Builders of small automatic machines (pick-and-place heads, labellers, short ball-screw axes) need a compact AC servo motor that bolts to the common 60 mm face, runs from their existing drive and reports where its shaft stands as soon as power returns. It indexes all day in workshop air with dust and coolant spray. Its two cables must unplug at the motor. No holding brake is needed.

The maker builds motors and drives. It has presses, machining, moulding, winding and electronics lines, and regular suppliers of castings, forgings, extrusions, sintered parts, rubber and catalogue components.

| Need | Target or limit |
|---|---|
| Output | 400 W; 1.27 N m continuous, 3.81 N m peak |
| Speed | 3000 rpm rated, 6000 rpm top |
| Drive | Three-phase, 230 V; 2.5 A continuous, 8 A peak |
| Feedback | 17-bit absolute on RS-485, 5 V; turns kept on a 3.6 V battery in the cable |
| Machine face | 60 mm square, pilot 50 h7 x 3, four M5 on a 70 mm circle |
| Shaft | 14 h6 x 30, keyway 5 x 3, M5 end thread |
| Body behind the face | 105 mm at most |
| Connectors above the 60 mm square | 15 mm at most |
| Mass | 1.3 kg at most |
| Shaft load | 245 N radial at mid-length, 75 N axial either way |
| Bearing life | 20,000 h at 3000 rpm under that load |
| Cooling | 40 °C air, on a 250 x 250 x 6 mm aluminium plate |
| Winding | 155 °C at most; 1500 V AC to frame for one minute |
| Protection | IP65 with plugs fitted, shaft included |
| Volume | 50,000 a year |
| Factory cost | 45 US dollars at most |

# The design

**What the ratings ask for**

1.27 N m at 3000 rpm is 1.27 x 314 = 399 W. The drive gives 2.5 A, so the motor must make at least 0.51 N m per ampere, and a little more to cover its own drag. The same winding must not generate more than 230 V at 6000 rpm. These two limits pull against each other and fix the turns within a narrow band. The third limit is heat: the 60 mm square leaves room for a stator of about 54 mm.

**Ten poles on twelve teeth**

Magnets on the rotor's surface give the most torque in this bore. With twelve teeth I can choose eight or ten poles. Ten poles use 0.933 of the winding, eight only 0.866.

The bore is 33 mm and the core 36 mm long. With an estimated 0.92 T in the gap of the hot motor, a pole carries 0.64 x 0.92 x 10.4 x 36 = 0.22 mWb. Four coils of 62 turns link 248 x 0.933 x 0.22 = 51 mWb, so 2.5 A gives 1.5 x 5 x 0.051 x 3.54 = 1.35 N m. About 0.05 goes in drag, which leaves 1.30. Eight poles would give 1.35 x 0.866 / 0.933 = 1.25 N m and miss the rating. So would a core 34 mm long: 1.28 less 0.05.

Ten poles and twelve teeth cog 60 times a turn, every 6 degrees. The magnets therefore stand in two rows turned 3 degrees against each other, so that the two rows' cogging opposes.

**Winding the teeth before closing the ring**

A one-piece stator needs a needle to pass through each slot, and the needle's lane stays empty. This slot has no lane to spare: 62 turns of 0.475 mm wire all but fill it. So the stator is twelve separate teeth, each wound in the open and then closed into a ring by a ridge and groove.

Each tooth is 4 mm wide. The yoke carries half its flux to either side, so it needs at least 2 mm, and has 2.57 at the joints. The sheet is 0.5 mm M400-50A. Sheet of 0.35 would lose less but takes 103 blanks for a 36 mm stack instead of 72, and the cost limit decides for 0.5. The die bonds the blanks into packs.

PPS caps and 0.15 mm laminate liners insulate the iron. Epoxy cast under vacuum buries the coils, carries their heat outwards and makes the segments one round body.

**Getting 75 W out**

A phase has 4 x 0.555 = 2.22 ohm. Hot, the copper loses 3 x 2.5² x 2.22 x 1.44 = 60 W, and iron and drag add an estimated 15 W. The wire carries 14 A/mm², which only works with a direct way out. The aluminium housing is therefore shrunk on the stator by 0.09 mm. At 110 °C, 0.09 - 54 x 11.4e-6 x 90 = 0.035 mm is left at nominal size. The tolerances have to be set so that some always remains; retaining compound helps, and a pin clocks the stator as well.

I estimate the housing at 110 °C and the winding at 131 °C.

**A body in three pieces**

A die-cast cup with its flange in one would save a joint. But 1.5 degrees of draft over 65 mm takes 1.7 mm from a wall that is only about 3 mm thick. An extrusion has parallel walls and brings the long screw channels with it. So the housing is sawn from 6063-T6 and bored. The front flange and rear bracket, which are short and full of detail, are die-cast in A380 and turned. At 50,000 a year the dies pay.

Four M3 x 75 screws clamp all three, and spigots centre them. The corners are cut back to a radius of 29.9 mm, so that the heads of the M5 mounting screws have room behind the flange.

**Shaft and bearings**

The bearings' centres lie 11.5 and 68 mm behind the face, and the 245 N acts 15 mm ahead of it. The front bearing sees 245 x 83 / 56.5 = 360 N and the rear 115 N. With 75 N of thrust and the 40 N preload, the front one's equivalent load is about 430 N. A 6202, rated near 7.7 kN, lasts (7700 / 430)³ million turns, or 32,000 h. The slimmer 6002 reaches only about 14,000 h, so the 6202 stays.

It is held both ways, by a shoulder and a stamped steel retainer. The rear 6000 slides in its seat against a wave washer, which takes up the difference in growth between aluminium and steel.

The shaft is 42CrMo4, hardened under the seal and ground. Bending at the front bearing is 245 x 26.5 = 6.5 N m, or 20 MPa in 15 mm. The grinding run-out ahead of the rotor core is only 13.6 mm across and sees 115 x 45.5 = 5.2 N m, or 21 MPa. The rotor core is pressed on 0.05 mm tight. At the loosest fit, 0.014 mm, the grip still carries tens of newton metres against 3.81. The laminations' tab only sets the angle. Brass plates at both ends of the core serve for balancing.

**Reading the angle in hot, greasy air**

An optical disc would resolve more, but it wants a clean room and costs more. The cost limit and 17 bits allow a magnetic sensor. A disc magnet of 8 x 2.5 mm sits in a turned brass holder on the shaft's rear stub, 2 mm from the board. The board will run near 105 °C, so all its parts are 125 °C grades.

**Cables that unplug**

Two sockets stand on top, moulded in PA6-GF30 round their contacts. The power socket has three phase blades and an earth blade 1 mm longer, which makes first. Three PTFE leads run from it through a slot in the housing and down a ramp in the resin to posts on the stator's connection ring. Earth has its own braid and screw on bare metal.

The encoder socket has seven pins: supply, data pair, battery pair and shield. A short harness runs from it to a keyed plug on the board.

**Keeping water out**

O-rings seal the flange, bracket and cover spigots. Flat gaskets seal the sockets, squeezed from 1.5 to 1.15 mm by hard stops. The body screws lie outside the O-rings. The screws that pass through the cover and the power socket have nylon washers. A 15 x 25 x 5 fluororubber lip seal runs on the shaft at 4.7 m/s at top speed.

**Assembly and service**

1. Wind the teeth, close the ring, solder the connection ring and pot.
2. Heat the housing to 180 °C and push the stator in. Print the hot-surface signs once it has cooled. Fit the power socket and solder its leads from the open rear.
3. Build and balance the rotor, and press it into the front bearing, already clamped in the flange.
4. Lower the housing over the rotor, add the bracket and tighten the four long screws.
5. Fit the shaft seal, magnet holder, encoder socket, board and cover.

The encoder board can be reached by removing the PBT cover, which has a notch for a blade. The magnet holder's set screw is reached through the encoder socket's window, with that socket off. A burnt stator is replaced together with its housing.

**Check against the brief**

- Continuous torque, 1.27 N m: to be tested; estimate 1.30. The 0.92 T behind it has to be worked out before release.
- Peak torque, 3.81 N m: to be tested. 8 A gives 4.3 before saturation, an estimated 4.05 after it.
- 3000 rpm, 400 W and the drive's 2.5 and 8 A: to be tested with the torque.
- 6000 rpm: to be tested. The cold motor generates an estimated 218 V, which leaves little of the 230 V for the winding's own drop. Reaching the torque on 2.5 A costs this, and it stays open: the torque left must be worked out, and the buyer asked whether the drive can weaken the field.
- Feedback: to be tested, hot and on battery.
- Machine face: met; 60 mm square, pilot 50 x 3, four 5.5 mm holes on 70 mm.
- Shaft: missed; it stands 30 mm out of the face, but only 27.8 mm of it is 14 h6. A cone then widens it to the bearing's 15 mm, and a hub under 25 mm across can pass the flange and meet it. Cone, seal, front bearing and all that follows them must move back 2.2 mm, for which the length has room, or the buyer accept the shorter seat; his answer isn't in yet.
- Length: met, 93 of 105 mm.
- Connectors: met, 11 of 15 mm above the square.
- Mass: met by estimate, 1.15 of 1.3 kg.
- Shaft load: met for strength, 21 MPa in the shaft, or 63 with a notch factor of 3, against some 400 in alternating bending. A rearward push of 75 N overcomes the 40 N preload, so the shaft then shifts by the front bearing's play. Whether the buyer can allow that is still to be asked; if not, the wave washer must push harder than 75 N.
- Bearing life: met for fatigue, 32,000 h against 20,000. Grease life isn't shown: near 110 °C an ordinary grease falls well short, so a high-temperature one must be named, its life worked out and then tested.
- Winding temperature: to be tested on the given plate in 40 °C air; estimate 131 °C. The housing is too hot to touch, so the yellow hot-surface sign is to be printed on both its sides, 20 mm high and in an ink that stands 150 °C; it isn't in the model yet. A glued plate would stand out of the 60 mm square.
- 1500 V: to be tested.
- IP65: to be tested.
- Volume: not shown. Dies, moulds and extrusion suit it, but the line's cycle times for 600,000 wound teeth a year have to be worked out.
- Cost: not costed; that has to be done against the 45 dollars before release. The magnetic encoder, 0.5 mm sheet and catalogue bearings serve it.

design.py (build123d, millimetres) builds the pieces and their assembly, and ends with product, the parts list, where each made piece names the folder of its shop programs. Its other words: bodies: what moves as one, the first standing still; joins: how the copies of a body hold; joints: a tree, each at 0 in the pose drawn; flexible: thin and springy; cables: drawn only; order: each copy with the way it comes from, and how far; show: about six seconds of the product at work; stands: false if it is held, hung or bolted down; mounted: what a wall, door or bench holds; in_place: wound, tied or threaded where it sits; carries: the load of its use; yearly: how many are made in a year; spec: the ratings, loads, sizes and flows of such a product; drives: what moves each axis; tools: tool points with their payload; tolerances: datums, sizes and fits that matter, by piece. Part 1 of 2:

FILE: design.py
"""60 mm frame AC servo motor: 400 W, 10 poles, 12 teeth, 17-bit absolute encoder, IP65, no brake."""

import math

from build123d import *


# ---- Outside. A station is a distance along the shaft from the mounting face; round pieces are built about their z.
FRAME = 60
AXIS_HEIGHT = FRAME / 2
FLANGE_T = 7
FLANGE_CORNER = 4
PILOT_D, PILOT_H = 50, 3  # 60 mm servo interface: pilot 50 h7 x 3
BOLT_CIRCLE, BOLT_HOLE = 70, 5.5  # 60 mm servo interface: four M5 on PCD 70
RECESS_D, RECESS_FLOOR = 43, -2.4
POCKET_IN, POCKET_OUT, POCKET_RIB, POCKET_FLOOR = 18.3, 22.5, 7, 1.5
JOINT_AT = 72  # housing to rear bracket
COVER_AT = 81.5
LENGTH = 93
FLAT_HALF, RIDGE_HALF, SHOULDER_DROP = 15, 20.2, 0.5
RELIEF_R = 29.9  # ridges and relief clear the heads of the M5 mounting screws
COVER_D = 56.8
PRY_W, PRY_H = 6, 0.8  # notch for a blade under the cover's rim

# ---- Joints of the body
BODY_SCREW_L = 75  # ordered to +-0.2: 4 to 4.6 of it enter the flange, whose full thread is 4.7 deep
BODY_SCREW_AT = (26, -17.2)  # one in each side, a quarter turn apart
BODY_SCREW_HOLE = 3.4
EAR_T, NOTCH_R = 5.7, 3.1
DOWEL_D, DOWEL_L, DOWEL_DEPTH, DOWEL_GRIP = 3, 8, 4.5, 0.02
DOWEL_AT = (26, 17.2)
DOWEL_CHANNEL = 3.3
SPIGOT_L, SPIGOT_PLAY = 4, 0.03
FRONT_BORE = 53
CORD, GROOVE_W, GROOVE_FROM = 1.5, 2, 0.9  # O-ring grooves
SMALL_GROOVE_D, LARGE_GROOVE_D = 50.7, 51.6
MOUTH_W, MOUTH_L = 0.4, 1.1  # 20 degrees: leads a greased O-ring into its bore
LEAD_IN = 0.5
EDGE = 0.3
STOCK = 0.3  # on machined faces of the castings
DRAFT, CORE_DRAFT, CAST_RADIUS = 1.5, 3, 0.6
BODY_THREAD = (3, 0.5, 5.45, 6.2)  # diameter, pitch, tapped depth, drilled depth
SMALL_THREAD = (2.5, 0.45, 5.5, 7)

# ---- Bearings and seal
FRONT_BEARING = (15, 35, 11, 21.4)  # 6202: bore, outside, width, inner ring
REAR_BEARING = (10, 26, 8, 15.1)  # 6000
FRONT_BEARING_AT, REAR_BEARING_AT = 6, 64
BEARING_GRIP = 0.01  # k5 on the shaft
SEAT_GRIP = 0.01  # M6 in the flange; when the seat is warm, the retainer's clamp and retaining compound hold the ring
BEARING_SLIDE = 0.01  # H6 in the bracket
RING_PROUD = 0.15  # the outer ring (width 0 to -0.12) stands out of its seat, so the retainer's screws clamp it with 1200 N
RETAINER_AT = FRONT_BEARING_AT + FRONT_BEARING[2]
BOSS_AT = RETAINER_AT - RING_PROUD
RETAINER_T, RETAINER_OD, RETAINER_ID, RETAINER_EAR = 2, 40, 30, 4.2
RETAINER_SCREW_R, RETAINER_TURN, RETAINER_HOLE, RETAINER_SINK = 20.7, 45, 2.8, 5.6
SEAL_OD, SEAL_W, SEAL_AT = 25, 5, -0.3
SEAL_LIP_D, SHOULDER_RELIEF = 22.6, 0.3
WAVE_OD, WAVE_ID, WAVE_T, WAVE_H = 25.6, 21.4, 0.3, 1.4  # free height 3.2, 40 N as fitted
SHIM_OD, SHIM_ID, SHIM_T = 25, 19, 0.2
REAR_SEAT_FLOOR = REAR_BEARING_AT + REAR_BEARING[2] + WAVE_H + SHIM_T
REAR_WALL_T, REAR_WALL_BORE = 1.5, 19

# ---- Shaft: 60 mm servo interface, 14 h6 x 30 with a DIN 6885 keyway 5 x 3
SHAFT_D, SHAFT_OUT = 14, 30
SHAFT_STEP = (-2.2, -1)  # a cone that leads seal and bearing on
KEY_W, KEY_DEPTH, KEY_L = 5, 3, 21
KEY_TURN = 150
END_THREAD = (5, 0.8, 10, 13)
END_COUNTERSINK = 6
COLLAR_D, CORE_SEAT_D, REAR_SHOULDER_D = 19, 14, 12.4
CORE_GRIP = 0.05  # in the balance plates and the laminations: the press carries the torque, the tab only clocks the packs
SHEET_BAND = 0.025  # plus or minus, on the laminations' punched bore
CORE_KEY_W, CORE_KEY_FLOOR, TAB_W, TAB_TIP = 3, 6.3, 2.95, 6.4  # the laminations' tab and its groove
FLARE_W, FLARE_L = 0.5, 1.8  # leads the tab into the groove
STUB_D, STUB_AT, STUB_END, STUB_FLAT = 6, 74.5, 79.2, 2.5
STUB_PLAY = 0.02
RELIEF_W, RELIEF_DEPTH, CENTRE_D = 0.8, 0.2, 2  # run-outs and centre hole for grinding

# ---- Stator: twelve segments that lock by ridge and groove. u runs across a tooth, v along it
TEETH = 12
TOOTH_STEP = 360 / TEETH
STATOR_D, STATOR_BORE = 54, 33
SHRINK_FIT = 0.09  # 0.035 is left with the housing at 110 C; heated to 180 C it is 0.11 wider than the stator
SHEET, LAYERS = 0.5, 72
STACK = SHEET * LAYERS
STACK_AT = 24.5
STACK_MIDDLE, STACK_END = STACK_AT + STACK / 2, STACK_AT + STACK
STATOR_TURN = -30
TOOTH_HALF, TIP_HALF, TIP_V, YOKE_V, SLOT_CORNER = 2, 3.2, 17.2, 23.6, 0.3
LOCK_R, LOCK_AT = 0.4, 26.1
BACK_GROOVE_W, BACK_GROOVE_V = 2.6, 26.1  # holds the segment in winder and potting mould; the top one runs over the clocking pin
CLOCK_AT, CLOCK_D, CLOCK_L, CLOCK_TIP = 49, 2.5, 3, 26.2
PEG_V, PEG_HOLE, PEG_D, PEG_L = 25, 1, 0.9, 1.5  # behind the tooth's root, where the flux parts to either side
CROWN_H, CROWN_R, INNER_WALL_H, OUTER_WALL_H, WING_H, PIN_BOSS_H = 1, 0.8, 3.8, 4.7, 2.6, 3.2
INNER_WALL_HALF, OUTER_WALL_HALF, WING_HALF, OUTER_WALL_T = 3.9, 4.1, 5.4, 1.9  # the outer wall carries peg and pin bosses
PIN_U, PIN_V, PIN_D, PIN_L, PIN_DEPTH, PIN_BOSS_R = 2.2, 25.3, 0.7, 5.2, 2, 1
LINER_T, LINER_OVER, LINER_PLAY, LINER_TUCK = 0.15, 1, 0.05, 0.4  # play: from the flap to the middle of the slot
# The wire, 0.541 at most over its grade 2 enamel, is wound in seven nested layers.
WIRE_D, TURNS, COIL_BUILD, COIL_OHMS = 0.475, 62, 3.55, 0.555
RING_AT = STACK_END + OUTER_WALL_H
RING_OD, RING_ID, RING_T = 53.2, 35, 1.2
RING_PIN_HOLE, RING_LEAD_HOLE, RING_LEAD_R = 1, 1.2, 19
LEAD_TEETH = (1.05, 1.5, 1.95)  # where the posts of U, V and W stand in the ring, counted in teeth
LEAD_POST_D, LEAD_POST_L = 1, 3.4
LEAD_D, LEAD_PITCH, LEAD_NOTCH_W, LEAD_NOTCH_R = 1.2, 1.8, 5.6, 22.5
# Resin, cast under vacuum, makes the segments one round body and buries coils, pins and ring under 0.25 and more.
POTTING_AT, POTTING_END, POTTING_D, POTTING_NOSE_D = 19.4, 67.4, 53.7, 52.8
CHANNEL_W, CHANNEL_R, CHANNEL_BEND = 5, 21.9, 3  # a ramp of 45 degrees for the leads, which meets the rear face at this radius

# ---- Rotor: two rows of magnets, turned against each other by half a cogging period
POLES = 10
SKEW = 3
CORE_APOTHEM, SEAT_HALF, RIB_H = 12.85, 3.9, 0.5
MAGNET_HALF, MAGNET_T, MAGNET_EDGE, MAGNET_L = 3.85, 3, 2, 17.9
TAPE_T = 0.2
PLATE_D, PLATE_T = 31, 2

# ---- Encoder
HOLDER_D, HOLDER_END = 14, 82
SENSE_D, SENSE_T, GLUE_PLAY = 8, 2.5, 0.05
SET_SCREW_AT, SET_SCREW_L, SET_SCREW_TURN = 77, 4, 80
BOARD_AT, BOARD_T, BOARD_R, BOARD_EAR_W, BOARD_HOLE = 84, 1.6, 16.5, 8, 2.7
REGISTER_D, REGISTER_PLAY = 47.6, 0.2
POST_R, POST_D = 20.3, 5.6
BOARD_TURNS, COVER_TURNS = (0, 180, 270), (45, 135, 225, 315)
HEADER_AT = (3, 9.5)
HEADER_SIZE, PLUG_SIZE, PLUG_IN = (9, 4.25, 2.9), (7.6, 5, 1.9), 3
WAYS, WAY_PITCH, HARNESS_D = 7, 1, 0.7
COVER_SPIGOT_D, COVER_SPIGOT_L, COVER_BORE, COVER_WALL = 52.8, 4.5, 53.1, 2
COVER_WELL_D, COVER_WELL_DEPTH, COVER_FOOT_D, COVER_HOLE = 7.8, 3.6, 5.8, 2.8
NYLON_T, SMALL_NYLON_T = 0.5, 0.3

# ---- Sockets. Sizes are along the shaft, across it, and high.
POWER_AT = (55, -5)
POWER_BASE, POWER_BASE_R, POWER_SHROUD = (23, 26, 5), 2.5, (14, 16.4, 8.7)
POWER_SCREWS, POWER_EAR_T, POWER_EAR_R, POWER_INSERT_Y = (16.4, 19.4), 3.2, 2.7, 10.1  # the screws' heads end 0.2 under the deck
POWER_SEAT_SIZE, POWER_SEAT_R, POWER_SEAT_DEPTH = (23.6, 26.6), 2.8, 0.4
POWER_ROOM, POWER_ROOM_R, POWER_FLOOR, POWER_WELL, FOOT_D = (18.2, 13.8), 4, 2.8, 4.2, 3.9
POWER_PITCH, BLADE_W, BLADE_T, BLADE_L = 3.6, 2.8, 0.5, 3.3
EARTH_LEAD, BLADE_TAIL_W = 1, 1.8  # the earth blade is so much longer: it makes first and breaks last
CREEP_GROOVE = (6, 1, 0.5)  # between the blades: 4.1 of creepage on the plug's side
COMB_T, COMB_REAR, COMB_DEPTH, COMB_PLAY = 0.8, 2.6, 1, 0.2  # walls round the tails: 3 of air and 5 of creepage to earth
LEAD_SLOT, LEAD_SLOT_W, LEAD_SLOT_R = (52.3, 64.4), 15.2, 2.2
EARTH_AT, TAG_T, TAG_EYE_AT, LOCK_WASHER_T, BRAID_T = (49.2, -8.3), 0.5, 6.5, 0.4, 0.6
SIGNAL_AT, SIGNAL_SEAT = (76.8, 3.5), 29.4
SIGNAL_BASE, SIGNAL_SHROUD = (9.2, 20.2, 7.2), (7.6, 9.6, 11.6)
SIGNAL_SCREWS, JACK_D = 14.8, 3.5  # two jack screws hold the socket down, and their heads take the plug's M2 screws
JACK_H, JACK_L, JACK_DEPTH, SIGNAL_EAR_T = 4.5, 6, 3.6, 2.6
SIGNAL_WELL, SIGNAL_PIN_L = 4.2, 5  # the shroud guides the plug before it meets the pins
SIGNAL_WINDOW, SIGNAL_WINDOW_R, SIGNAL_WINDOW_DEPTH = (4.2, 8.2), 1.6, 9.2
NECK_L, NECK_PLAY = 6.5, 0.2  # the socket's neck carries the contacts through the window
SIGNAL_STAGGER, SIGNAL_PITCH, SIGNAL_PIN = 0.8, 0.85, (0.6, 0.9, 1.1, 0.7)  # contact: pin, body, collar, tail
SOCKET_HOLE, CONTACT_TAIL, INSERT_L = 2.3, 2, 3
GASKET_T, GASKET_ROOM = 1.5, 1.15  # sheet of +-0.15 on feet of +-0.05: squeezed by 0.15 to 0.55
POWER_BAND, SIGNAL_GASKET = 2, (8.4, 11.2)
SIGNAL_THREAD = (2, 0.4, 4.1, 5)

HOUSING_L = JOINT_AT - FLANGE_T
BRACKET_L = COVER_AT - JOINT_AT
COVER_L = LENGTH - COVER_AT
BASE = (Align.CENTER, Align.CENTER, Align.MIN)
FLIP = Rot(0, 180, 0)


def polar(r, angle):
    return r * math.cos(math.radians(angle)), r * math.sin(math.radians(angle))


def turned(point, angle):
    """A point turned about the origin."""
    c, s = polar(1, angle)
    return point[0] * c - point[1] * s, point[0] * s + point[1] * c


def lean(depth, angle):
    return depth * math.tan(math.radians(angle))


def outline(corners, plane=Plane.XY):
    """A face through corners (x, y), or (x, y, radius) where the corner is rounded."""
    area = sum(a[0] * b[1] - b[0] * a[1] for a, b in zip(corners, corners[1:] + corners[:1]))
    with BuildSketch(plane) as face:
        Polygon(*[c[:2] for c in (corners if area > 0 else corners[::-1])], align=None)
        for x, y, radius in (c for c in corners if len(c) == 3):
            fillet(face.vertices().sort_by_distance((x, y, 0))[0], radius)
    return face.sketch


def section(corners):
    """Half the section of a round piece: corners are (radius, z)."""
    return outline(corners, Plane.XZ)


def slab(size, radius, z=0, at=(0, 0)):
    """A rounded rectangle at height z."""
    with BuildSketch(Plane.XY.offset(z)) as face:
        with Locations(at):
            RectangleRounded(size[0], size[1], radius)
    return face.sketch


def discs(places, d, z=0):
    with BuildSketch(Plane.XY.offset(z)) as face:
        with Locations(*places):
            Circle(d / 2)
    return face.sketch


def drafted(sketch, height, angle):
    """A sketch drawn out along z, its walls leaning in by the draft angle."""
    with BuildPart() as prisms:
        for face in sketch.faces():
            way = Vector(0, 0, math.copysign(1, height))
            prism = Solid.extrude(face, way * abs(height))
            walls = [f for f in prism.faces() if abs(f.normal_at().Z) < 0.5]
            add(prism.draft(walls, Plane(origin=face.center(), z_dir=way), angle))
    return prisms.part


def cored(sketch, depth, angle):
    """What a die's core takes away, from a sketch down: drafted walls and a rounded floor."""
    with BuildPart() as core:
        add(drafted(sketch, -depth, angle))
        fillet(core.edges().group_by(Axis.Z)[0 if depth > 0 else -1], CAST_RADIUS)
    return core.part


def tapped_hole(thread, flat=False):
    """What a blind tapped hole takes away, from z = 0 down."""
    d, pitch, tapped, drilled = thread
    core = (d - pitch) / 2
    point = 0 if flat else lean(core, 31)
    with BuildPart() as hole:
        revolve(section([(0, 0), (d / 2, 0), (d / 2, -tapped), (core, -tapped), (core, -drilled), (0, -drilled - point)]), Axis.Z)
    return hole.part


def spigot(d, groove_d, length, z, way):
    """Corners of a spigot with its O-ring groove and lead-in, from its shoulder at z to its end."""
    r, root = d / 2, groove_d / 2
    steps = [(r, 0), (r, GROOVE_FROM), (root, GROOVE_FROM), (root, GROOVE_FROM + GROOVE_W), (r, GROOVE_FROM + GROOVE_W),
             (r, length - LEAD_IN), (r - EDGE, length)]
    return [(radius, z + way * along) for radius, along in steps]


BODY_SCREWS = [turned(BODY_SCREW_AT, 90 * k) for k in range(4)]
RETAINER_SCREWS = [polar(RETAINER_SCREW_R, RETAINER_TURN + 180 * k) for k in range(2)]
BOLTS = [polar(BOLT_CIRCLE / 2, 45 + 90 * k) for k in range(4)]
BOARD_SCREWS = [polar(POST_R, a) for a in BOARD_TURNS]
COVER_SCREWS = [polar(POST_R, a) for a in COVER_TURNS]
POWER_CORNERS = [(i * POWER_SCREWS[0] / 2, j * POWER_SCREWS[1] / 2) for i in (-1, 1) for j in (-1, 1)]
POWER_INSERTS = [(0, j * POWER_INSERT_Y) for j in (-1, 1)]
POWER_CONTACTS = [(0, (k - 1.5) * POWER_PITCH) for k in range(4)]  # W, V, U, earth
SIGNAL_ENDS = [(0, j * SIGNAL_SCREWS / 2) for j in (-1, 1)]
SIGNAL_CONTACTS = [(SIGNAL_STAGGER * (-1) ** k, (k - WAYS // 2) * SIGNAL_PITCH) for k in range(WAYS)]
PINS = [(PIN_U, PIN_V), (-PIN_U, PIN_V)]  # start and finish of a coil


def body_outline(z=0):
    """Four ridges with sloped shoulders on a round body: the outside of housing and bracket."""
    top = FRAME / 2
    ridge = [(RIDGE_HALF, top - SHOULDER_DROP, 1), (FLAT_HALF, top, 3), (-FLAT_HALF, top, 3), (-RIDGE_HALF, top - SHOULDER_DROP, 1)]
    bar = outline(ridge + [(-x, -y, r) for x, y, r in ridge])
    with BuildSketch(Plane.XY.offset(z)) as face:
        Circle(RELIEF_R)
        add(bar)
        add(bar, rotation=90)
        fillet([v for v in face.vertices() if abs(math.hypot(v.X, v.Y) - RELIEF_R) < 0.01], 2.5)
    return face.sketch


# ---------------------------------------------------------------- body

def flange_casting():
    """The die casting, with stock on what is turned. It parts at the plate's rear face."""
    back, nose, seat_end = FLANGE_T + STOCK, -PILOT_H - STOCK, BOSS_AT + STOCK
    spigot_end, floor, recess = FLANGE_T + SPIGOT_L, 4.5, RECESS_D / 2
    with BuildPart() as casting:
        add(drafted(slab((FRAME, FRAME), FLANGE_CORNER, back), -back - STOCK, DRAFT))
        revolve(section([(0, nose), (25.35, nose), (25.5, -STOCK, 0.6), (27, -STOCK), (28, back), (27, back, 0.6), (26.85, spigot_end), (0, spigot_end)]), Axis.Z)
        # bearing boss with two ears for the retainer's screws, and the cored room round it
        with BuildSketch(Plane.XY.offset(spigot_end), mode=Mode.PRIVATE) as boss:
            Circle(20.1)
            SlotCenterToCenter(2 * RETAINER_SCREW_R, 6.8, rotation=RETAINER_TURN)
            fillet([v for v in boss.vertices() if abs(math.hypot(v.X, v.Y) - 20.1) < 0.01], 1)
        add(drafted(boss.sketch, seat_end - spigot_end, DRAFT))
        with BuildSketch(Plane.XY.offset(spigot_end), mode=Mode.PRIVATE) as room:
            Circle(23.5)
            Circle(20.1, mode=Mode.SUBTRACT)
            Rectangle(FRAME, 7.4, rotation=RETAINER_TURN, mode=Mode.SUBTRACT)
            fillet([v for v in room.vertices() if abs(v.Y) > 0.01], 1.2)
        add(cored(room.sketch, spigot_end - floor, DRAFT), mode=Mode.SUBTRACT)
        # recess in the pilot, and the cored bore for seal and bearing
        revolve(section([(0, nose), (recess + 0.1, nose), (recess, RECESS_FLOOR), (12.1, RECESS_FLOOR), (11.7, 4.2, 0.8), (10.8, 4.2), (10.7, 5.3),
                         (10.8, 6.4), (16.6, 6.4, 0.8), (17.1, seat_end), (0, seat_end)]), Axis.Z, mode=Mode.SUBTRACT)
        # four arc pockets between ribs
        with BuildSketch(Plane.XY.offset(nose), mode=Mode.PRIVATE) as pockets:
            Circle(POCKET_OUT)
            Circle(POCKET_IN, mode=Mode.SUBTRACT)
            with PolarLocations(POCKET_IN, 4, 45):
                Rectangle(POCKET_IN, POCKET_RIB, mode=Mode.SUBTRACT)
            fillet(pockets.vertices(), 1.2)
        add(cored(pockets.sketch, nose - POCKET_FLOOR, CORE_DRAFT + 1), mode=Mode.SUBTRACT)
        # cored leads for the mounting holes
        add(drafted(discs(BOLTS, 4.9, -STOCK), back + STOCK, CORE_DRAFT), mode=Mode.SUBTRACT)
    return casting.part


FLANGE_FRONT = [(PILOT_D / 2 - EDGE, -PILOT_H), (PILOT_D / 2, -PILOT_H + EDGE), (PILOT_D / 2, 0)]
SEAL_BORE = [(SEAL_OD / 2 + EDGE, RECESS_FLOOR), (SEAL_OD / 2, RECESS_FLOOR + LEAD_IN), (SEAL_OD / 2, SEAL_AT + SEAL_W), (SEAL_LIP_D / 2, SEAL_AT + SEAL_W)]
FRONT_SEAT_R = (FRONT_BEARING[1] - SEAT_GRIP) / 2
FRONT_SEAT = [(FRONT_SEAT_R + LEAD_IN, BOSS_AT), (FRONT_SEAT_R, BOSS_AT - LEAD_IN), (FRONT_SEAT_R, FRONT_BEARING_AT),
              (RETAINER_ID / 2, FRONT_BEARING_AT), (RETAINER_ID / 2, FRONT_BEARING_AT - SHOULDER_RELIEF), (SEAL_LIP_D / 2, FRONT_BEARING_AT - SHOULDER_RELIEF)]
FLANGE_SPIGOT = spigot(FRONT_BORE - SPIGOT_PLAY, SMALL_GROOVE_D, SPIGOT_L, FLANGE_T, 1)


def make_front_flange():
    with BuildPart() as flange:
        add(flange_casting())
        # mounting face and pilot
        revolve(section([(15, -5), (15, -PILOT_H), *FLANGE_FRONT, (45, 0), (45, -5)]), Axis.Z, mode=Mode.SUBTRACT)
        # seal bore and bearing seat
        revolve(section([(0, -5), (SEAL_BORE[0][0], -5), *SEAL_BORE, *FRONT_SEAT[::-1], (26, BOSS_AT), (26, 20), (0, 20)]), Axis.Z, mode=Mode.SUBTRACT)
        # rear face and spigot
        revolve(section([(45, FLANGE_T), *FLANGE_SPIGOT, (FLANGE_SPIGOT[-1][0], 20), (45, 20)]), Axis.Z, mode=Mode.SUBTRACT)
        with Locations(*BOLTS):
            Cylinder(BOLT_HOLE / 2, 20, mode=Mode.SUBTRACT)
        with Locations(*[(*p, FLANGE_T) for p in BODY_SCREWS]):
            add(tapped_hole(BODY_THREAD, flat=True), mode=Mode.SUBTRACT)
        with Locations(*[(*p, BOSS_AT) for p in RETAINER_SCREWS]):
            add(tapped_hole(SMALL_THREAD), mode=Mode.SUBTRACT)
        extrude(discs([DOWEL_AT], DOWEL_D - DOWEL_GRIP, FLANGE_T), amount=-DOWEL_DEPTH, mode=Mode.SUBTRACT)
    return flange.part


def housing_profile():
    """The extrusion's outside, with four screw channels and two for dowels."""
    with BuildSketch() as profile:
        add(body_outline())
        with Locations(*BODY_SCREWS):
            Circle(BODY_SCREW_HOLE / 2, mode=Mode.SUBTRACT)
        with Locations(DOWEL_AT, turned(DOWEL_AT, 180)):
            Circle(DOWEL_CHANNEL / 2, mode=Mode.SUBTRACT)
    return profile.sketch


STATOR_SEAT_D = STATOR_D - SHRINK_FIT
HOUSING_BORE = [(STATOR_SEAT_D / 2 + MOUTH_W, HOUSING_L), (STATOR_SEAT_D / 2, HOUSING_L - MOUTH_L), (STATOR_SEAT_D / 2, STACK_AT - FLANGE_T),
                (FRONT_BORE / 2, STACK_AT - FLANGE_T), (FRONT_BORE / 2, MOUTH_L), (FRONT_BORE / 2 + MOUTH_W, 0)]


def top_plane(z0, height=FRAME / 2):
    """The top of a body piece whose z = 0 lies at station z0: x is the station, y runs across."""
    return Plane(origin=(0, height, -z0), x_dir=(0, 0, 1), z_dir=(0, 1, 0))


def make_housing():
    with BuildPart() as housing:
        extrude(housing_profile(), amount=HOUSING_L)
        # stator seat with its shoulder, and the two registers
        revolve(section([(0, 0), (0, HOUSING_L), *HOUSING_BORE]), Axis.Z, mode=Mode.SUBTRACT)
        # a flat seat for the power socket's gasket, left bare for the earth tag
        with BuildSketch(top_plane(FLANGE_T)):
            with Locations(POWER_AT):
                RectangleRounded(*POWER_SEAT_SIZE, POWER_SEAT_R)
        extrude(amount=-POWER_SEAT_DEPTH, mode=Mode.SUBTRACT)
        # way for the phase leads, threads of socket and earth screw, and the hole of the stator's clocking pin
        with BuildSketch(top_plane(FLANGE_T)):
            with Locations((sum(LEAD_SLOT) / 2, POWER_AT[1])):
                RectangleRounded(LEAD_SLOT[1] - LEAD_SLOT[0], LEAD_SLOT_W, LEAD_SLOT_R)
            with Locations(POWER_AT), Locations(*POWER_CORNERS):
                Circle(2 / 2)
            with Locations(EARTH_AT):
                Circle(3 / 2)
            with Locations((CLOCK_AT, 0)):
                Circle((CLOCK_D - DOWEL_GRIP) / 2)
        extrude(amount=-10, mode=Mode.SUBTRACT)
    return housing.part


def bracket_casting():
    """The die casting, with stock on what is turned. It parts at the joint face."""
    face, back = -STOCK, BRACKET_L + STOCK
    nose, spigot_end = REAR_BEARING_AT - JOINT_AT - STOCK, -SPIGOT_L - STOCK
    tail, post_top, web_front, web_back = BRACKET_L + COVER_SPIGOT_L + STOCK, BOARD_AT - JOINT_AT + STOCK, -0.4, 1.8
    seat, wall = REAR_SEAT_FLOOR - JOINT_AT - STOCK, REAR_SEAT_FLOOR - JOINT_AT + REAR_WALL_T
    with BuildPart() as casting:
        add(drafted(body_outline(face), back - face, DRAFT))
        # the two spigots
        revolve(section([(0, web_front), (24.3, web_front, 0.8), (24.5, spigot_end), (27.35, spigot_end), (27.5, face, 0.6), (28.5, face),
                         (28.5, back), (26.9, back, 0.6), (26.75, tail), (0, tail)]), Axis.Z)
        # the encoder's room, with posts for board and cover that run into its wall
        with BuildSketch(Plane.XY.offset(tail), mode=Mode.PRIVATE) as room:
            Circle(23.45)
            for angle in BOARD_TURNS + COVER_TURNS:
                with Locations(polar(POST_R + 2, angle)):
                    SlotOverall(POST_D + 4, POST_D, rotation=angle, mode=Mode.SUBTRACT)
            fillet([v for v in room.vertices() if math.hypot(v.X, v.Y) > 23], 1.4)
        add(cored(room.sketch, tail - web_back, DRAFT), mode=Mode.SUBTRACT)
        revolve(section([(0, post_top), (23.2, post_top, 0.6), (23.3, tail), (0, tail)]), Axis.Z, mode=Mode.SUBTRACT)
        # bearing boss
        revolve(section([(0, nose), (15.2, nose), (15.5, web_front, 0.8), (16.5, web_front), (16.2, web_back), (15.1, web_back, 0.6), (15, wall, 0.6), (0, wall)]), Axis.Z)
        revolve(section([(0, nose), (12.7, nose), (12.2, seat, 0.8), (REAR_WALL_BORE / 2, seat), (REAR_WALL_BORE / 2 + 0.15, wall), (0, wall)]), Axis.Z, mode=Mode.SUBTRACT)
        # cored holes in the ridges
        add(drafted(discs(BODY_SCREWS + [DOWEL_AT], 2.7, face), DOWEL_DEPTH - face, 2.5), mode=Mode.SUBTRACT)
        add(drafted(discs([turned(DOWEL_AT, 90 * k) for k in (1, 2, 3)], 3.2, face), 7.5, CORE_DRAFT), mode=Mode.SUBTRACT)
        # a notch in each side for the head of a body screw
        notch = slab((20, 20), NOTCH_R + 0.2, back, (BODY_SCREW_AT[0] + 9.8 - NOTCH_R, BODY_SCREW_AT[1] - 9.8 + NOTCH_R))
        for k in range(4):
            add(drafted(Rot(0, 0, 90 * k) * notch, EAR_T - back, CORE_DRAFT), mode=Mode.SUBTRACT)
    return casting.part


BRACKET_SPIGOT = spigot(STATOR_SEAT_D - SPIGOT_PLAY, LARGE_GROOVE_D, SPIGOT_L, 0, -1)
COVER_SPIGOT = spigot(COVER_SPIGOT_D, SMALL_GROOVE_D, COVER_SPIGOT_L, BRACKET_L, 1)
REAR_SEAT_R = (REAR_BEARING[1] + BEARING_SLIDE) / 2
REAR_SEAT = [(REAR_SEAT_R + LEAD_IN, REAR_BEARING_AT - JOINT_AT), (REAR_SEAT_R, REAR_BEARING_AT - JOINT_AT + LEAD_IN), (REAR_SEAT_R, REAR_SEAT_FLOOR - JOINT_AT)]
REGISTER = [(REGISTER_D / 2 + EDGE, BRACKET_L + COVER_SPIGOT_L), (REGISTER_D / 2, BRACKET_L + COVER_SPIGOT_L - EDGE), (REGISTER_D / 2, BOARD_AT - JOINT_AT)]


def make_rear_bracket():
    with BuildPart() as bracket:
        add(bracket_casting())
        # joint face, spigot and bearing seat
        revolve(section([(0, -10), (0, REAR_SEAT[-1][1]), *REAR_SEAT[::-1], (20, REAR_SEAT[0][1]), (20, -SPIGOT_L), *BRACKET_SPIGOT[::-1], (45, 0), (45, -10)]),
                Axis.Z, mode=Mode.SUBTRACT)
        # cover's face and spigot, and the register of the encoder board
        revolve(section([(45, BRACKET_L), *COVER_SPIGOT, *REGISTER, (0, REGISTER[-1][1]), (0, 20), (45, 20)]), Axis.Z, mode=Mode.SUBTRACT)
        with Locations(*BODY_SCREWS):
            Cylinder(BODY_SCREW_HOLE / 2, 2 * BRACKET_L, mode=Mode.SUBTRACT)
        with Locations(*[(*p, BOARD_AT - JOINT_AT) for p in BOARD_SCREWS + COVER_SCREWS]):
            add(tapped_hole(SMALL_THREAD), mode=Mode.SUBTRACT)
        extrude(discs([DOWEL_AT], DOWEL_D - DOWEL_GRIP), amount=DOWEL_DEPTH, mode=Mode.SUBTRACT)
        # seat, window and threads of the encoder socket
        with BuildSketch(top_plane(JOINT_AT, SIGNAL_SEAT)):
            with Locations(SIGNAL_AT):
                Rectangle(2 * BRACKET_L, SIGNAL_BASE[1] + 1)
        extrude(amount=1, mode=Mode.SUBTRACT)
        with BuildSketch(top_plane(JOINT_AT, SIGNAL_SEAT)):
            with Locations(SIGNAL_AT):
                RectangleRounded(*SIGNAL_WINDOW, SIGNAL_WINDOW_R)
        extrude(amount=-SIGNAL_WINDOW_DEPTH, mode=Mode.SUBTRACT)
        with Locations(*[top_plane(JOINT_AT, SIGNAL_SEAT).location * Pos(SIGNAL_AT) * Pos(p) for p in SIGNAL_ENDS]):
            add(tapped_hole(SIGNAL_THREAD), mode=Mode.SUBTRACT)
    return bracket.part


def pry_notch():
    return drafted(slab((PRY_W, PRY_W), 0.5, 0, (0, -COVER_D / 2)), PRY_H, 5)


def make_encoder_cover():
    inside, floor, foot = COVER_L - COVER_WALL, COVER_L - COVER_WELL_DEPTH, BOARD_AT - COVER_AT
    with BuildPart() as cover:
        revolve(section([(COVER_BORE / 2 + MOUTH_W, 0), (COVER_D / 2, 0), (COVER_D / 2 - lean(COVER_L, 1), COVER_L, 1.5), (0, COVER_L), (0, inside),
                         (COVER_BORE / 2 - lean(inside, 0.6), inside, 0.8), (COVER_BORE / 2, MOUTH_L)]), Axis.Z)
        # four screw wells, whose feet stand on the bracket's posts
        add(drafted(discs(COVER_SCREWS, COVER_WELL_D + 2, inside), floor - 1.6 - inside, 2))
        add(drafted(discs(COVER_SCREWS, COVER_FOOT_D, inside), foot - inside, 1))
        feet = cover.edges().filter_by(GeomType.CIRCLE).filter_by(lambda e: COVER_FOOT_D / 2 - 0.2 < e.radius < COVER_WELL_D)
        fillet([e for e in feet if e.arc_center.Z > foot + 0.1], 0.4)
        add(cored(discs(COVER_SCREWS, COVER_WELL_D, COVER_L), COVER_WELL_DEPTH, 1), mode=Mode.SUBTRACT)
        add(drafted(discs(COVER_SCREWS, COVER_HOLE + 0.1, floor), foot - floor, 0.6), mode=Mode.SUBTRACT)
        add(pry_notch(), mode=Mode.SUBTRACT)
    return cover.part


def retainer_outline():
    with BuildSketch() as face:
        Circle(RETAINER_OD / 2)
        SlotCenterToCenter(2 * RETAINER_SCREW_R, 2 * RETAINER_EAR)
        fillet([v for v in face.vertices() if abs(math.hypot(v.X, v.Y) - RETAINER_OD / 2) < 0.01], 1)
    return face.sketch


def make_bearing_retainer():
    with BuildPart() as plate:
        extrude(retainer_outline(), amount=RETAINER_T)
        Hole(RETAINER_ID / 2)
        with Locations((0, 0, RETAINER_T)), PolarLocations(RETAINER_SCREW_R, 2):  # flush heads clear the stator
            CounterSinkHole(RETAINER_HOLE / 2, RETAINER_SINK / 2, counter_sink_angle=90)
    return plate.part


# ---------------------------------------------------------------- rotor

COLLAR_AT = FRONT_BEARING_AT + FRONT_BEARING[2]
CORE_SEAT_END = STACK_END + PLATE_T + LEAD_IN
FLARE = [(CORE_KEY_W / 2, -FLARE_L), (CORE_KEY_W / 2 + FLARE_W, 0)]
SHAFT_STEPS = [(SHAFT_D, -SHAFT_OUT, SHAFT_STEP[0]),  # diameter, from, to
               (FRONT_BEARING[0] + BEARING_GRIP, SHAFT_STEP[1], COLLAR_AT),
               (COLLAR_D, COLLAR_AT, STACK_AT - PLATE_T),
               (CORE_SEAT_D + CORE_GRIP, STACK_AT - PLATE_T, CORE_SEAT_END),
               (REAR_SHOULDER_D, CORE_SEAT_END, REAR_BEARING_AT),
               (REAR_BEARING[0] + BEARING_GRIP, REAR_BEARING_AT, STUB_AT),
               (STUB_D - STUB_PLAY, STUB_AT, STUB_END)]
FLAT_TURN = SET_SCREW_TURN - KEY_TURN
RELIEFS = [(FRONT_BEARING[0], COLLAR_AT - RELIEF_W), (CORE_SEAT_D, STACK_AT - PLATE_T), (REAR_BEARING[0], REAR_BEARING_AT)]  # diameter, from


def shaft_profile():
    """Corners from the drive end to the stub: each step has a lead-in on the side from which something goes on."""
    corners = []
    for k, (d, start, end) in enumerate(SHAFT_STEPS):
        r, c = d / 2, LEAD_IN if k == 0 else EDGE
        corners += [(r - c, start), (r, start + c)] if start in (-SHAFT_OUT, COLLAR_AT) else [(r, start)]
        corners += [(r, end - c), (r - c, end)] if start >= COLLAR_AT else [(r, end)]
    return corners


def make_shaft():
    with BuildPart() as shaft:
        revolve(section([(0, -SHAFT_OUT), *shaft_profile(), (0, STUB_END)]), Axis.Z)
        with BuildSketch(Plane.YZ.offset(SHAFT_D / 2 - KEY_DEPTH)):
            with Locations((0, -SHAFT_OUT)):
                SlotOverall(2 * KEY_L, KEY_W, rotation=90)
        extrude(amount=KEY_DEPTH, mode=Mode.SUBTRACT)
        # groove for the laminations' tabs, open toward the rear
        with BuildSketch(Plane.YZ.offset(CORE_KEY_FLOOR)):
            with Locations((0, STACK_AT + STACK)):
                SlotCenterToCenter(2 * STACK, CORE_KEY_W, rotation=90)
            with Locations((0, CORE_SEAT_END)):
                Polygon(*[(-y, z) for y, z in FLARE[::-1]], *FLARE, align=None)
        extrude(amount=1, mode=Mode.SUBTRACT)
        with Locations(Location((0, 0, -SHAFT_OUT), (180, 0, 0))):
            add(tapped_hole(END_THREAD), mode=Mode.SUBTRACT)
        revolve(section([(0, -SHAFT_OUT), (END_COUNTERSINK / 2, -SHAFT_OUT), (0, -SHAFT_OUT + END_COUNTERSINK / 2)]), Axis.Z, mode=Mode.SUBTRACT)
        # run-outs at the ground shoulders, and the rear centre hole
        for d, z in RELIEFS:
            root = d / 2 - RELIEF_DEPTH
            revolve(section([(root, z), (root + 1, z), (root + 1, z + RELIEF_W), (root, z + RELIEF_W)]), Axis.Z, mode=Mode.SUBTRACT)
        revolve(section([(0, STUB_END), (CENTRE_D / 2, STUB_END), (0, STUB_END - lean(CENTRE_D / 2, 60))]), Axis.Z, mode=Mode.SUBTRACT)
        # flat for the magnet holder's set screw
        with Locations(Location((*polar(STUB_FLAT + 1, FLAT_TURN), STUB_AT + LEAD_IN), (0, 0, FLAT_TURN))):
            Box(2, STUB_D, STUB_D, align=BASE, mode=Mode.SUBTRACT)
    return shaft.part


def rotor_outline():
    """Ten magnet seats with a small rib between each two, half the skew off the tab: the rear row's sheets are turned over."""
    seat = [(SEAT_HALF, CORE_APOTHEM + RIB_H), (SEAT_HALF, CORE_APOTHEM), (-SEAT_HALF, CORE_APOTHEM), (-SEAT_HALF, CORE_APOTHEM + RIB_H)]
    return [turned(p, k * 360 / POLES - SKEW / 2) for k in range(POLES) for p in seat]


def rotor_bore():
    with BuildSketch() as bore:
        Circle(CORE_SEAT_D / 2)
        with Locations((0, TAB_TIP + 1)):
            RectangleRounded(TAB_W, 2, 0.15, mode=Mode.SUBTRACT)
    return bore.sketch


def make_rotor_lamination():
    with BuildPart() as sheet:
        extrude(outline(rotor_outline()), amount=SHEET)
        extrude(rotor_bore(), amount=SHEET, mode=Mode.SUBTRACT)
    return sheet.part


def make_rotor_magnet():
    with BuildPart() as magnet:
        with BuildSketch():
            with BuildLine():
                Polyline((-MAGNET_HALF, MAGNET_EDGE), (-MAGNET_HALF, 0), (MAGNET_HALF, 0), (MAGNET_HALF, MAGNET_EDGE))
                ThreePointArc((MAGNET_HALF, MAGNET_EDGE), (0, MAGNET_T), (-MAGNET_HALF, MAGNET_EDGE))
            make_face()
        extrude(amount=MAGNET_L)
    return magnet.part


def make_ring(outer, inner, height):
    with BuildPart() as ring:
        Cylinder(outer / 2, height, align=BASE)
        Hole(inner / 2)
    return ring.part


def make_magnet_wrap():
    bore = 2 * (CORE_APOTHEM + MAGNET_T)
    return make_ring(bore + 2 * TAPE_T, bore, STACK)


def make_balance_plate():
    with BuildPart() as plate:
        Cylinder(PLATE_D / 2, PLATE_T, align=BASE)
        Hole(CORE_SEAT_D / 2)
    return plate.part


HOLDER_L = HOLDER_END - STUB_AT


def make_magnet_holder():
    r, bore, pocket = HOLDER_D / 2, STUB_D / 2, (SENSE_D + GLUE_PLAY) / 2
    with BuildPart() as holder:
        revolve(section([(bore + EDGE, 0), (r - EDGE, 0), (r, EDGE), (r, HOLDER_L - EDGE), (r - EDGE, HOLDER_L), (pocket + EDGE, HOLDER_L),
                         (pocket, HOLDER_L - EDGE), (pocket, HOLDER_L - SENSE_T), (bore, HOLDER_L - SENSE_T), (bore, EDGE)]), Axis.Z)
        with BuildSketch(Plane.YZ):
            with Locations((0, SET_SCREW_AT - STUB_AT)):
                Circle(3 / 2)
        extrude(amount=r, mode=Mode.SUBTRACT)
    return holder.part


# ---------------------------------------------------------------- stator

def segment_outline():
    """One tooth with its share of the yoke: a ridge on one end of the yoke, a groove in the other, and a groove in its back."""
    half, far = TOOTH_STEP / 2, STATOR_D / 2 + 2
    side = [(TIP_HALF, STATOR_BORE / 2 - 1), (TIP_HALF, TIP_V), (TOOTH_HALF, TIP_V, SLOT_CORNER), (TOOTH_HALF, YOKE_V, SLOT_CORNER),
            (lean(YOKE_V, half), YOKE_V), (lean(far, half), far)]
    blank = outline(side + [(-u, *rest) for u, *rest in side[::-1]])
    with BuildSketch() as face:
        add(blank)
        Circle(STATOR_D / 2, mode=Mode.INTERSECT)
        Circle(STATOR_BORE / 2, mode=Mode.SUBTRACT)
        with Locations(polar(LOCK_AT, 90 + half)):
            Circle(LOCK_R)
        with Locations(polar(LOCK_AT, 90 - half)):
            Circle(LOCK_R, mode=Mode.SUBTRACT)
        add(slab((BACK_GROOVE_W, 4), 0.25, at=(0, BACK_GROOVE_V + 2)), mode=Mode.SUBTRACT)
    return face.sketch


def make_stator_lamination():
    with BuildPart() as sheet:
        extrude(segment_outline(), amount=SHEET)
        with Locations((0, PEG_V)):
            Hole(PEG_HOLE / 2)
    return sheet.part


def outer_wall_face(v=0):
    """An insulator's outer wall steps down at its ends, where the leads pass."""
    side = [(WING_HALF, 0), (WING_HALF - 0.05, WING_H - 0.5), (OUTER_WALL_HALF, WING_H + 0.5), (OUTER_WALL_HALF - 0.05, OUTER_WALL_H)]
    return outline(side + [(-u, z) for u, z in side[::-1]], Plane.XZ.offset(-v))


def make_tooth_insulator():
    """Caps the front end of a tooth: a rounded crown between two walls, and a peg that enters the stack."""
    with BuildPart() as cap:
        crown = [(TOOTH_HALF, 0), (TOOTH_HALF - 0.02, CROWN_H, CROWN_R), (-TOOTH_HALF + 0.02, CROWN_H, CROWN_R), (-TOOTH_HALF, 0)]
        extrude(outline(crown, Plane.XZ.offset(-TIP_V + 0.2)), amount=-(YOKE_V - TIP_V + 0.4))
        with BuildSketch(mode=Mode.PRIVATE) as inner_wall:
            with Locations((0, TIP_V - 1)):
                Rectangle(2 * INNER_WALL_HALF, 2)
            Circle(STATOR_BORE / 2, mode=Mode.SUBTRACT)
        add(drafted(inner_wall.sketch, INNER_WALL_H, 0.6))
        with BuildPart(mode=Mode.PRIVATE) as outer_wall:
            add(drafted(slab((2 * WING_HALF + 1, OUTER_WALL_T), 0.3, 0, (0, YOKE_V + OUTER_WALL_T / 2)), OUTER_WALL_H, 0.6))
            extrude(outer_wall_face(), amount=-STATOR_D / 2, mode=Mode.INTERSECT)
        add(outer_wall.part)
        add(drafted(discs([(0, PEG_V)], PEG_D), -PEG_L, 1))
    return cap.part


def make_terminal_insulator():
    """The cap for the rear end, moulded round two terminal pins."""
    with BuildPart() as cap:
        add(make_tooth_insulator())
        add(drafted(discs(PINS, 2 * PIN_BOSS_R - 0.1), PIN_BOSS_H, 0.6))
        # the coil's ends reach the pins through two notches
        for pin in PINS:
            add(drafted(slab((2 * PIN_BOSS_R + 0.1, 4), 0.3, OUTER_WALL_H, pin), PIN_BOSS_H - OUTER_WALL_H, 1), mode=Mode.SUBTRACT)
        extrude(discs(PINS, PIN_D, PIN_BOSS_H), amount=-PIN_DEPTH, mode=Mode.SUBTRACT)
    return cap.part


LINER_L = STACK + 2 * LINER_OVER


def slot_side(v, gap):
    """The point at height v that lies gap short of the middle of the slot."""
    return lean(v, TOOTH_STEP / 2) - gap / math.cos(math.radians(TOOTH_STEP / 2)), v


def liner_outline():
    """Under the tooth's tip, up its flank, along the yoke, and back over the coil as a flap that tucks past the first edge."""
    t, r, inside = LINER_T, SLOT_CORNER, LINER_PLAY + LINER_T
    edge = slot_side(TIP_V, inside + LINER_PLAY)[0]
    return [(edge, TIP_V), (edge, TIP_V + t), (TOOTH_HALF + t, TIP_V + t, r - t), (TOOTH_HALF + t, YOKE_V - t, r - t), slot_side(YOKE_V - t, inside),
            slot_side(TIP_V - LINER_TUCK, inside), slot_side(TIP_V - LINER_TUCK, LINER_PLAY), slot_side(YOKE_V, LINER_PLAY), (TOOTH_HALF, YOKE_V, r), (TOOTH_HALF, TIP_V, r)]


def make_slot_liner():
    """Wraps one side of a coil all round: one layer lies toward the iron, two toward the next coil. The flap is folded down after winding."""
    with BuildPart() as liner:
        extrude(outline(liner_outline()), amount=LINER_L / 2, both=True)
    return liner.part


def coil_body():
    """The layers grow toward the yoke along the liner's flap, up to their full build. Each end is wrapped round its pin."""
    near, far = TIP_V + LINER_T, YOKE_V - LINER_T
    half = TOOTH_HALF + LINER_T + COIL_BUILD
    full = near + (half - slot_side(near, LINER_PLAY + LINER_T)[0]) / lean(1, TOOTH_STEP / 2)
    widest = slab((2 * half, STACK + 2 * (CROWN_H + COIL_BUILD)), CROWN_R + COIL_BUILD)
    with BuildPart() as body:
        add(Plane.XZ.offset(-full) * drafted(widest, full - near, TOOTH_STEP / 2))
        extrude(Plane.XZ.offset(-full) * widest, amount=full - far)
        with BuildSketch(Plane.XY.offset(STACK / 2 + PIN_BOSS_H)):
            with Locations(*PINS):
                Circle(PIN_D / 2 + WIRE_D)
                with Locations((0, -1.2)):
                    Rectangle(WIRE_D, 1.6)
        extrude(amount=WIRE_D)
    return body.part


def make_coil():
    """Its middle is at z = 0."""
    with BuildPart() as coil:
        add(coil_body())
        extrude(Plane.XZ.offset(-TIP_V) * slab((2 * (TOOTH_HALF + LINER_T), STACK + 2 * CROWN_H), 0.1), amount=TIP_V - YOKE_V, mode=Mode.SUBTRACT)
        extrude(discs(PINS, PIN_D), amount=STACK, mode=Mode.SUBTRACT)
    return coil.part


RING_PINS = [turned(p, k * TOOTH_STEP) for k in range(TEETH) for p in PINS]
RING_LEADS = [polar(RING_LEAD_R, 90 + k * TOOTH_STEP) for k in LEAD_TEETH]
CHANNEL_TURN = 90 + LEAD_TEETH[1] * TOOTH_STEP
TOP_TOOTH = round(-STATOR_TURN / TOOTH_STEP)
PIN_AT = STACK_END + PIN_BOSS_H - PIN_DEPTH


def ring_outline():
    with BuildSketch() as face:
        Circle(RING_OD / 2)
        Circle(RING_ID / 2, mode=Mode.SUBTRACT)
        with Locations(polar(LEAD_NOTCH_R + 5, CHANNEL_TURN)):  # the leads pass the rim in a notch
            RectangleRounded(10, LEAD_NOTCH_W, 1, rotation=CHANNEL_TURN, mode=Mode.SUBTRACT)
    return face.sketch


def make_connection_ring():
    with BuildPart() as board:
        extrude(ring_outline(), amount=RING_T)
        with Locations(*RING_PINS):
            Hole(RING_PIN_HOLE / 2)
        with Locations(*RING_LEADS):
            Hole(RING_LEAD_HOLE / 2)
    return board.part

def wound_room():
    """What the parts of one tooth take out of the resin; z is the station."""
    corners = liner_outline()
    lined = [corners[0], slot_side(TIP_V, LINER_PLAY + LINER_T), *corners[5:8], (0, YOKE_V), (0, TIP_V)]
    with BuildPart() as room:
        with Locations((0, 0, STACK_MIDDLE)):
            add(coil_body())
        for side in (1, -1):
            extrude(outline([(side * u, v) for u, v in lined], Plane.XY.offset(STACK_MIDDLE)), amount=LINER_L / 2, both=True)
        with BuildPart(mode=Mode.PRIVATE) as walls:
            with Locations((0, TIP_V + LINER_T)):
                Box(2 * INNER_WALL_HALF, 2, INNER_WALL_H, align=(Align.CENTER, Align.MAX, Align.MIN))
            extrude(outer_wall_face(YOKE_V - LINER_T), amount=-OUTER_WALL_T - LINER_T)
        with Locations(Pos(0, 0, STACK_AT) * FLIP, Pos(0, 0, STACK_END)):
            add(walls.part)
        extrude(discs(PINS, 2 * PIN_BOSS_R, STACK_END), amount=OUTER_WALL_H)
        extrude(discs(PINS, PIN_D, PIN_AT), amount=PIN_L)
    return room.part


def make_stator_potting():
    """Cast round the closed stator, on a mandrel in its bore; z is the station."""
    bore, nose, out = STATOR_BORE / 2, POTTING_NOSE_D / 2, POTTING_D / 2
    with BuildPart() as resin:
        # a cap over each end of the winding; the front one leads the stator into the housing
        revolve(section([(bore + EDGE, POTTING_AT), (nose - LEAD_IN, POTTING_AT), (nose, POTTING_AT + 2 * LEAD_IN), (nose, STACK_AT), (bore, STACK_AT), (bore, POTTING_AT + EDGE)]), Axis.Z)
        revolve(section([(bore, STACK_END), (out, STACK_END), (out, POTTING_END), (bore, POTTING_END)]), Axis.Z)
        # bars that tie the caps together fill the slots' mouths
        mouth = [(TIP_HALF, TIP_V - 2), (TIP_HALF, TIP_V), slot_side(TIP_V, 0)]
        mouth = outline(mouth + [turned((-u, v), -TOOTH_STEP) for u, v in mouth[1::-1]])
        with BuildSketch(Plane.XY.offset(STACK_AT)):
            with PolarLocations(0, TEETH):
                add(mouth)
            Circle(bore, mode=Mode.SUBTRACT)
        extrude(amount=STACK)
        with PolarLocations(0, TEETH):
            add(wound_room(), mode=Mode.SUBTRACT)
        extrude(Pos(0, 0, RING_AT) * ring_outline(), amount=RING_T, mode=Mode.SUBTRACT)
        extrude(discs(RING_LEADS, LEAD_POST_D, RING_AT), amount=LEAD_POST_L, mode=Mode.SUBTRACT)
        # a flared way for the clocking pin, and the leads' channel
        funnel = [(BACK_GROOVE_W / 2, STACK_AT), (BACK_GROOVE_W, POTTING_AT)]
        extrude(Rot(0, 0, TOP_TOOTH * TOOTH_STEP) * outline(funnel + [(-u, z) for u, z in funnel[::-1]], Plane.XZ.offset(-BACK_GROOVE_V)), amount=-1, mode=Mode.SUBTRACT)
        ramp = [(bore, POTTING_END), (CHANNEL_R, POTTING_END, CHANNEL_BEND), (CHANNEL_R + 6, POTTING_END - 6), (CHANNEL_R + 6, POTTING_END + 1), (bore, POTTING_END + 1)]
        extrude(Rot(0, 0, CHANNEL_TURN) * section(ramp), amount=CHANNEL_W / 2, both=True, mode=Mode.SUBTRACT)
    return resin.part


# ---------------------------------------------------------------- encoder and sockets

def board_outline():
    """A disc with three ears, whose ends centre it in the bracket's register."""
    with BuildSketch() as face:
        Circle(BOARD_R)
        for angle in BOARD_TURNS:
            with Locations(polar(POST_R, angle)):
                Rectangle(POST_R, BOARD_EAR_W, rotation=angle)
        fillet([v for v in face.vertices() if abs(math.hypot(v.X, v.Y) - BOARD_R) < 0.01], 1)
        Circle((REGISTER_D - REGISTER_PLAY) / 2, mode=Mode.INTERSECT)
    return face.sketch


def make_encoder_board():
    with BuildPart() as board:
        extrude(board_outline(), amount=BOARD_T)
        with Locations(*BOARD_SCREWS):
            Hole(BOARD_HOLE / 2)
    return board.part


NECK = [s - NECK_PLAY for s in SIGNAL_WINDOW]


def make_power_socket():
    deck, top, wall, out = POWER_BASE[2], POWER_SHROUD[2], 1.2, 4 - POWER_EAR_R
    with BuildPart() as socket:
        add(drafted(slab(POWER_BASE, POWER_BASE_R, GASKET_ROOM), deck - GASKET_ROOM, 0.6))
        add(drafted(slab(POWER_SHROUD, 2, deck), top - deck, 1))
        add(drafted(slab([s - 2 * wall for s in POWER_SHROUD], 0.8, top), POWER_WELL - top, 1), mode=Mode.SUBTRACT)
        # grooves between the blades, and a key for the plug
        for k in (-1, 0, 1):
            add(drafted(slab(CREEP_GROOVE, 0.3, POWER_WELL, (0, k * POWER_PITCH)), -CREEP_GROOVE[2], 1), mode=Mode.SUBTRACT)
        add(drafted(slab((2.4, 2), 0.4, POWER_WELL, (POWER_SHROUD[0] / 2 - wall - 0.4, POWER_PITCH)), top - POWER_WELL - 0.5, 1))
        # lowered corners for the screw heads
        for x, y in POWER_CORNERS:
            add(drafted(slab((8, 8), POWER_EAR_R, deck, (x + math.copysign(out, x), y + math.copysign(out, y))), POWER_EAR_T - deck, 1), mode=Mode.SUBTRACT)
        # four feet inside the gasket take the screws' force and set its squeeze; room for the leads
        extrude(discs(POWER_CORNERS, FOOT_D), amount=GASKET_ROOM)
        add(drafted(slab(POWER_ROOM, POWER_ROOM_R, GASKET_ROOM), POWER_FLOOR - GASKET_ROOM, 1), mode=Mode.SUBTRACT)
        # a comb gives each phase's tail a cell of its own, open to the rear, and pilots the socket in the housing's slot
        front, side = LEAD_SLOT[0] - POWER_AT[0] + COMB_PLAY, COMB_PLAY - LEAD_SLOT_W / 2
        bend, comb = LEAD_SLOT_R - COMB_PLAY, [(COMB_REAR, side)]
        for k in (-1, 0, 1):
            start, end = max((k - 1) * POWER_PITCH + COMB_T / 2, side + COMB_T), k * POWER_PITCH - COMB_T / 2
            comb += [(COMB_REAR, start), (front + COMB_T, start, bend - COMB_T), (front + COMB_T, end, 0.4), (COMB_REAR, end)]
        comb += [(COMB_REAR, POWER_PITCH + COMB_T / 2), (front, POWER_PITCH + COMB_T / 2, 0.4), (front, side, bend)]
        add(drafted(outline(comb, Plane.XY.offset(POWER_FLOOR)), -POWER_FLOOR - COMB_DEPTH, 0.5))
        extrude(discs(POWER_CORNERS, SOCKET_HOLE), amount=deck, mode=Mode.SUBTRACT)
        extrude(discs(POWER_INSERTS, 3, deck), amount=-INSERT_L - 0.1, mode=Mode.SUBTRACT)  # blind, for the plug's screws
        with Locations(*[(*p, POWER_WELL) for p in POWER_CONTACTS]):  # moulded in
            add(make_power_contact(), mode=Mode.SUBTRACT)
    return socket.part


def gasket_gap():
    """Under the encoder socket, between its two feet; it is open at the sides, where the gasket bulges."""
    return drafted(slab((2 * SIGNAL_BASE[0], SIGNAL_GASKET[1] + 0.2), 1), GASKET_ROOM, 1)


def make_encoder_socket():
    deck, top, wall = SIGNAL_BASE[2], SIGNAL_SHROUD[2], 0.8
    with BuildPart() as socket:
        add(drafted(slab(SIGNAL_BASE, 1.6), deck, 0.6))
        add(drafted(slab(SIGNAL_SHROUD, 2.2, deck), top - deck, 1))
        add(drafted(slab([s - 2 * wall for s in SIGNAL_SHROUD], 2.2 - wall, top), SIGNAL_WELL - top, 1), mode=Mode.SUBTRACT)
        add(drafted(slab((1.2, 1.2), 0.3, SIGNAL_WELL, (SIGNAL_SHROUD[0] / 2 - wall - 0.2, 0)), top - SIGNAL_WELL - 0.5, 1))  # key for the plug
        # a well for each jack screw, whose head ends just under the deck
        add(drafted(discs(SIGNAL_ENDS, JACK_D + 0.2, deck), SIGNAL_EAR_T - deck, 0.6), mode=Mode.SUBTRACT)
        # room for the gasket between the screws, and the neck, below which the tails are soldered
        add(gasket_gap(), mode=Mode.SUBTRACT)
        add(drafted(slab(NECK, SIGNAL_WINDOW_R, GASKET_ROOM), -GASKET_ROOM - NECK_L, 0.5))
        extrude(discs(SIGNAL_ENDS, SOCKET_HOLE), amount=deck, mode=Mode.SUBTRACT)
        with Locations(*[(*p, SIGNAL_WELL) for p in SIGNAL_CONTACTS]):  # moulded in
            add(make_signal_contact(), mode=Mode.SUBTRACT)
    return socket.part


def make_power_gasket():
    with BuildPart() as gasket:
        extrude(slab(POWER_BASE, POWER_BASE_R), amount=GASKET_T)
        with BuildSketch() as window:
            RectangleRounded(POWER_BASE[0] - 2 * POWER_BAND, POWER_BASE[1] - 2 * POWER_BAND, FOOT_D / 2)
            with Locations(*POWER_CORNERS):
                Circle(FOOT_D / 2 + 0.05)
        extrude(window.sketch, amount=GASKET_T, mode=Mode.SUBTRACT)
    return gasket.part


def make_encoder_gasket():
    with BuildPart() as gasket:
        extrude(slab(SIGNAL_GASKET, 1.9), amount=GASKET_T)
        extrude(slab(SIGNAL_WINDOW, SIGNAL_WINDOW_R), amount=GASKET_T, mode=Mode.SUBTRACT)
    return gasket.part


# ---------------------------------------------------------------- bought parts

def make_blade(length):
    """A flat tab: it stands on z = 0, its waist is moulded into the socket's floor, its solder tail hangs below."""
    half, tail, floor = BLADE_W / 2, BLADE_TAIL_W / 2, POWER_WELL - POWER_FLOOR
    side = [(half - LEAD_IN, length), (half, length - LEAD_IN), (half, -0.3), (tail, -0.3), (tail, -0.9), (half, -0.9), (half, -floor), (tail, -floor), (tail, -floor - CONTACT_TAIL)]
    with BuildPart() as blade:
        extrude(outline(side + [(-x, z) for x, z in side[::-1]], Plane.XZ), amount=BLADE_T / 2, both=True)
        chamfer(blade.edges().filter_by(Axis.X).group_by(Axis.Z)[-1], 0.15)
    return blade.part


def make_power_contact():
    return make_blade(BLADE_L)


def make_earth_contact():
    return make_blade(BLADE_L + EARTH_LEAD)


def make_signal_contact():
    """A turned pin contact: its collar stands on z = 0, its waisted body is moulded into the socket, its solder tail hangs below."""
    pin, body, collar, tail = (d / 2 for d in SIGNAL_PIN)
    floor, length = SIGNAL_WELL + NECK_L, SIGNAL_PIN_L
    with BuildPart() as contact:
        revolve(section([(0, length), (pin / 2, length), (pin, length - pin), (pin, 0.4), (collar, 0.4), (collar, 0), (tail, 0), (tail, -floor / 2),
                         (body, -floor / 2), (body, -floor), (tail, -floor), (tail, -floor - CONTACT_TAIL), (0, -floor - CONTACT_TAIL)]), Axis.Z)
    return contact.part


def make_jack_screw():
    """An M2 stud under a round, slotted head that is tapped M2."""
    with BuildPart() as screw:
        revolve(section([(0, -JACK_L), (0.76, -JACK_L), (1, 0.24 - JACK_L), (1, 0), (JACK_D / 2, 0), (JACK_D / 2, JACK_H), (1, JACK_H),
                         (1, JACK_H - JACK_DEPTH), (0, JACK_H - JACK_DEPTH)]), Axis.Z)
        with Locations((0, 0, JACK_H)):
            Box(2 * JACK_D, 0.5, 1, mode=Mode.SUBTRACT)
    return screw.part
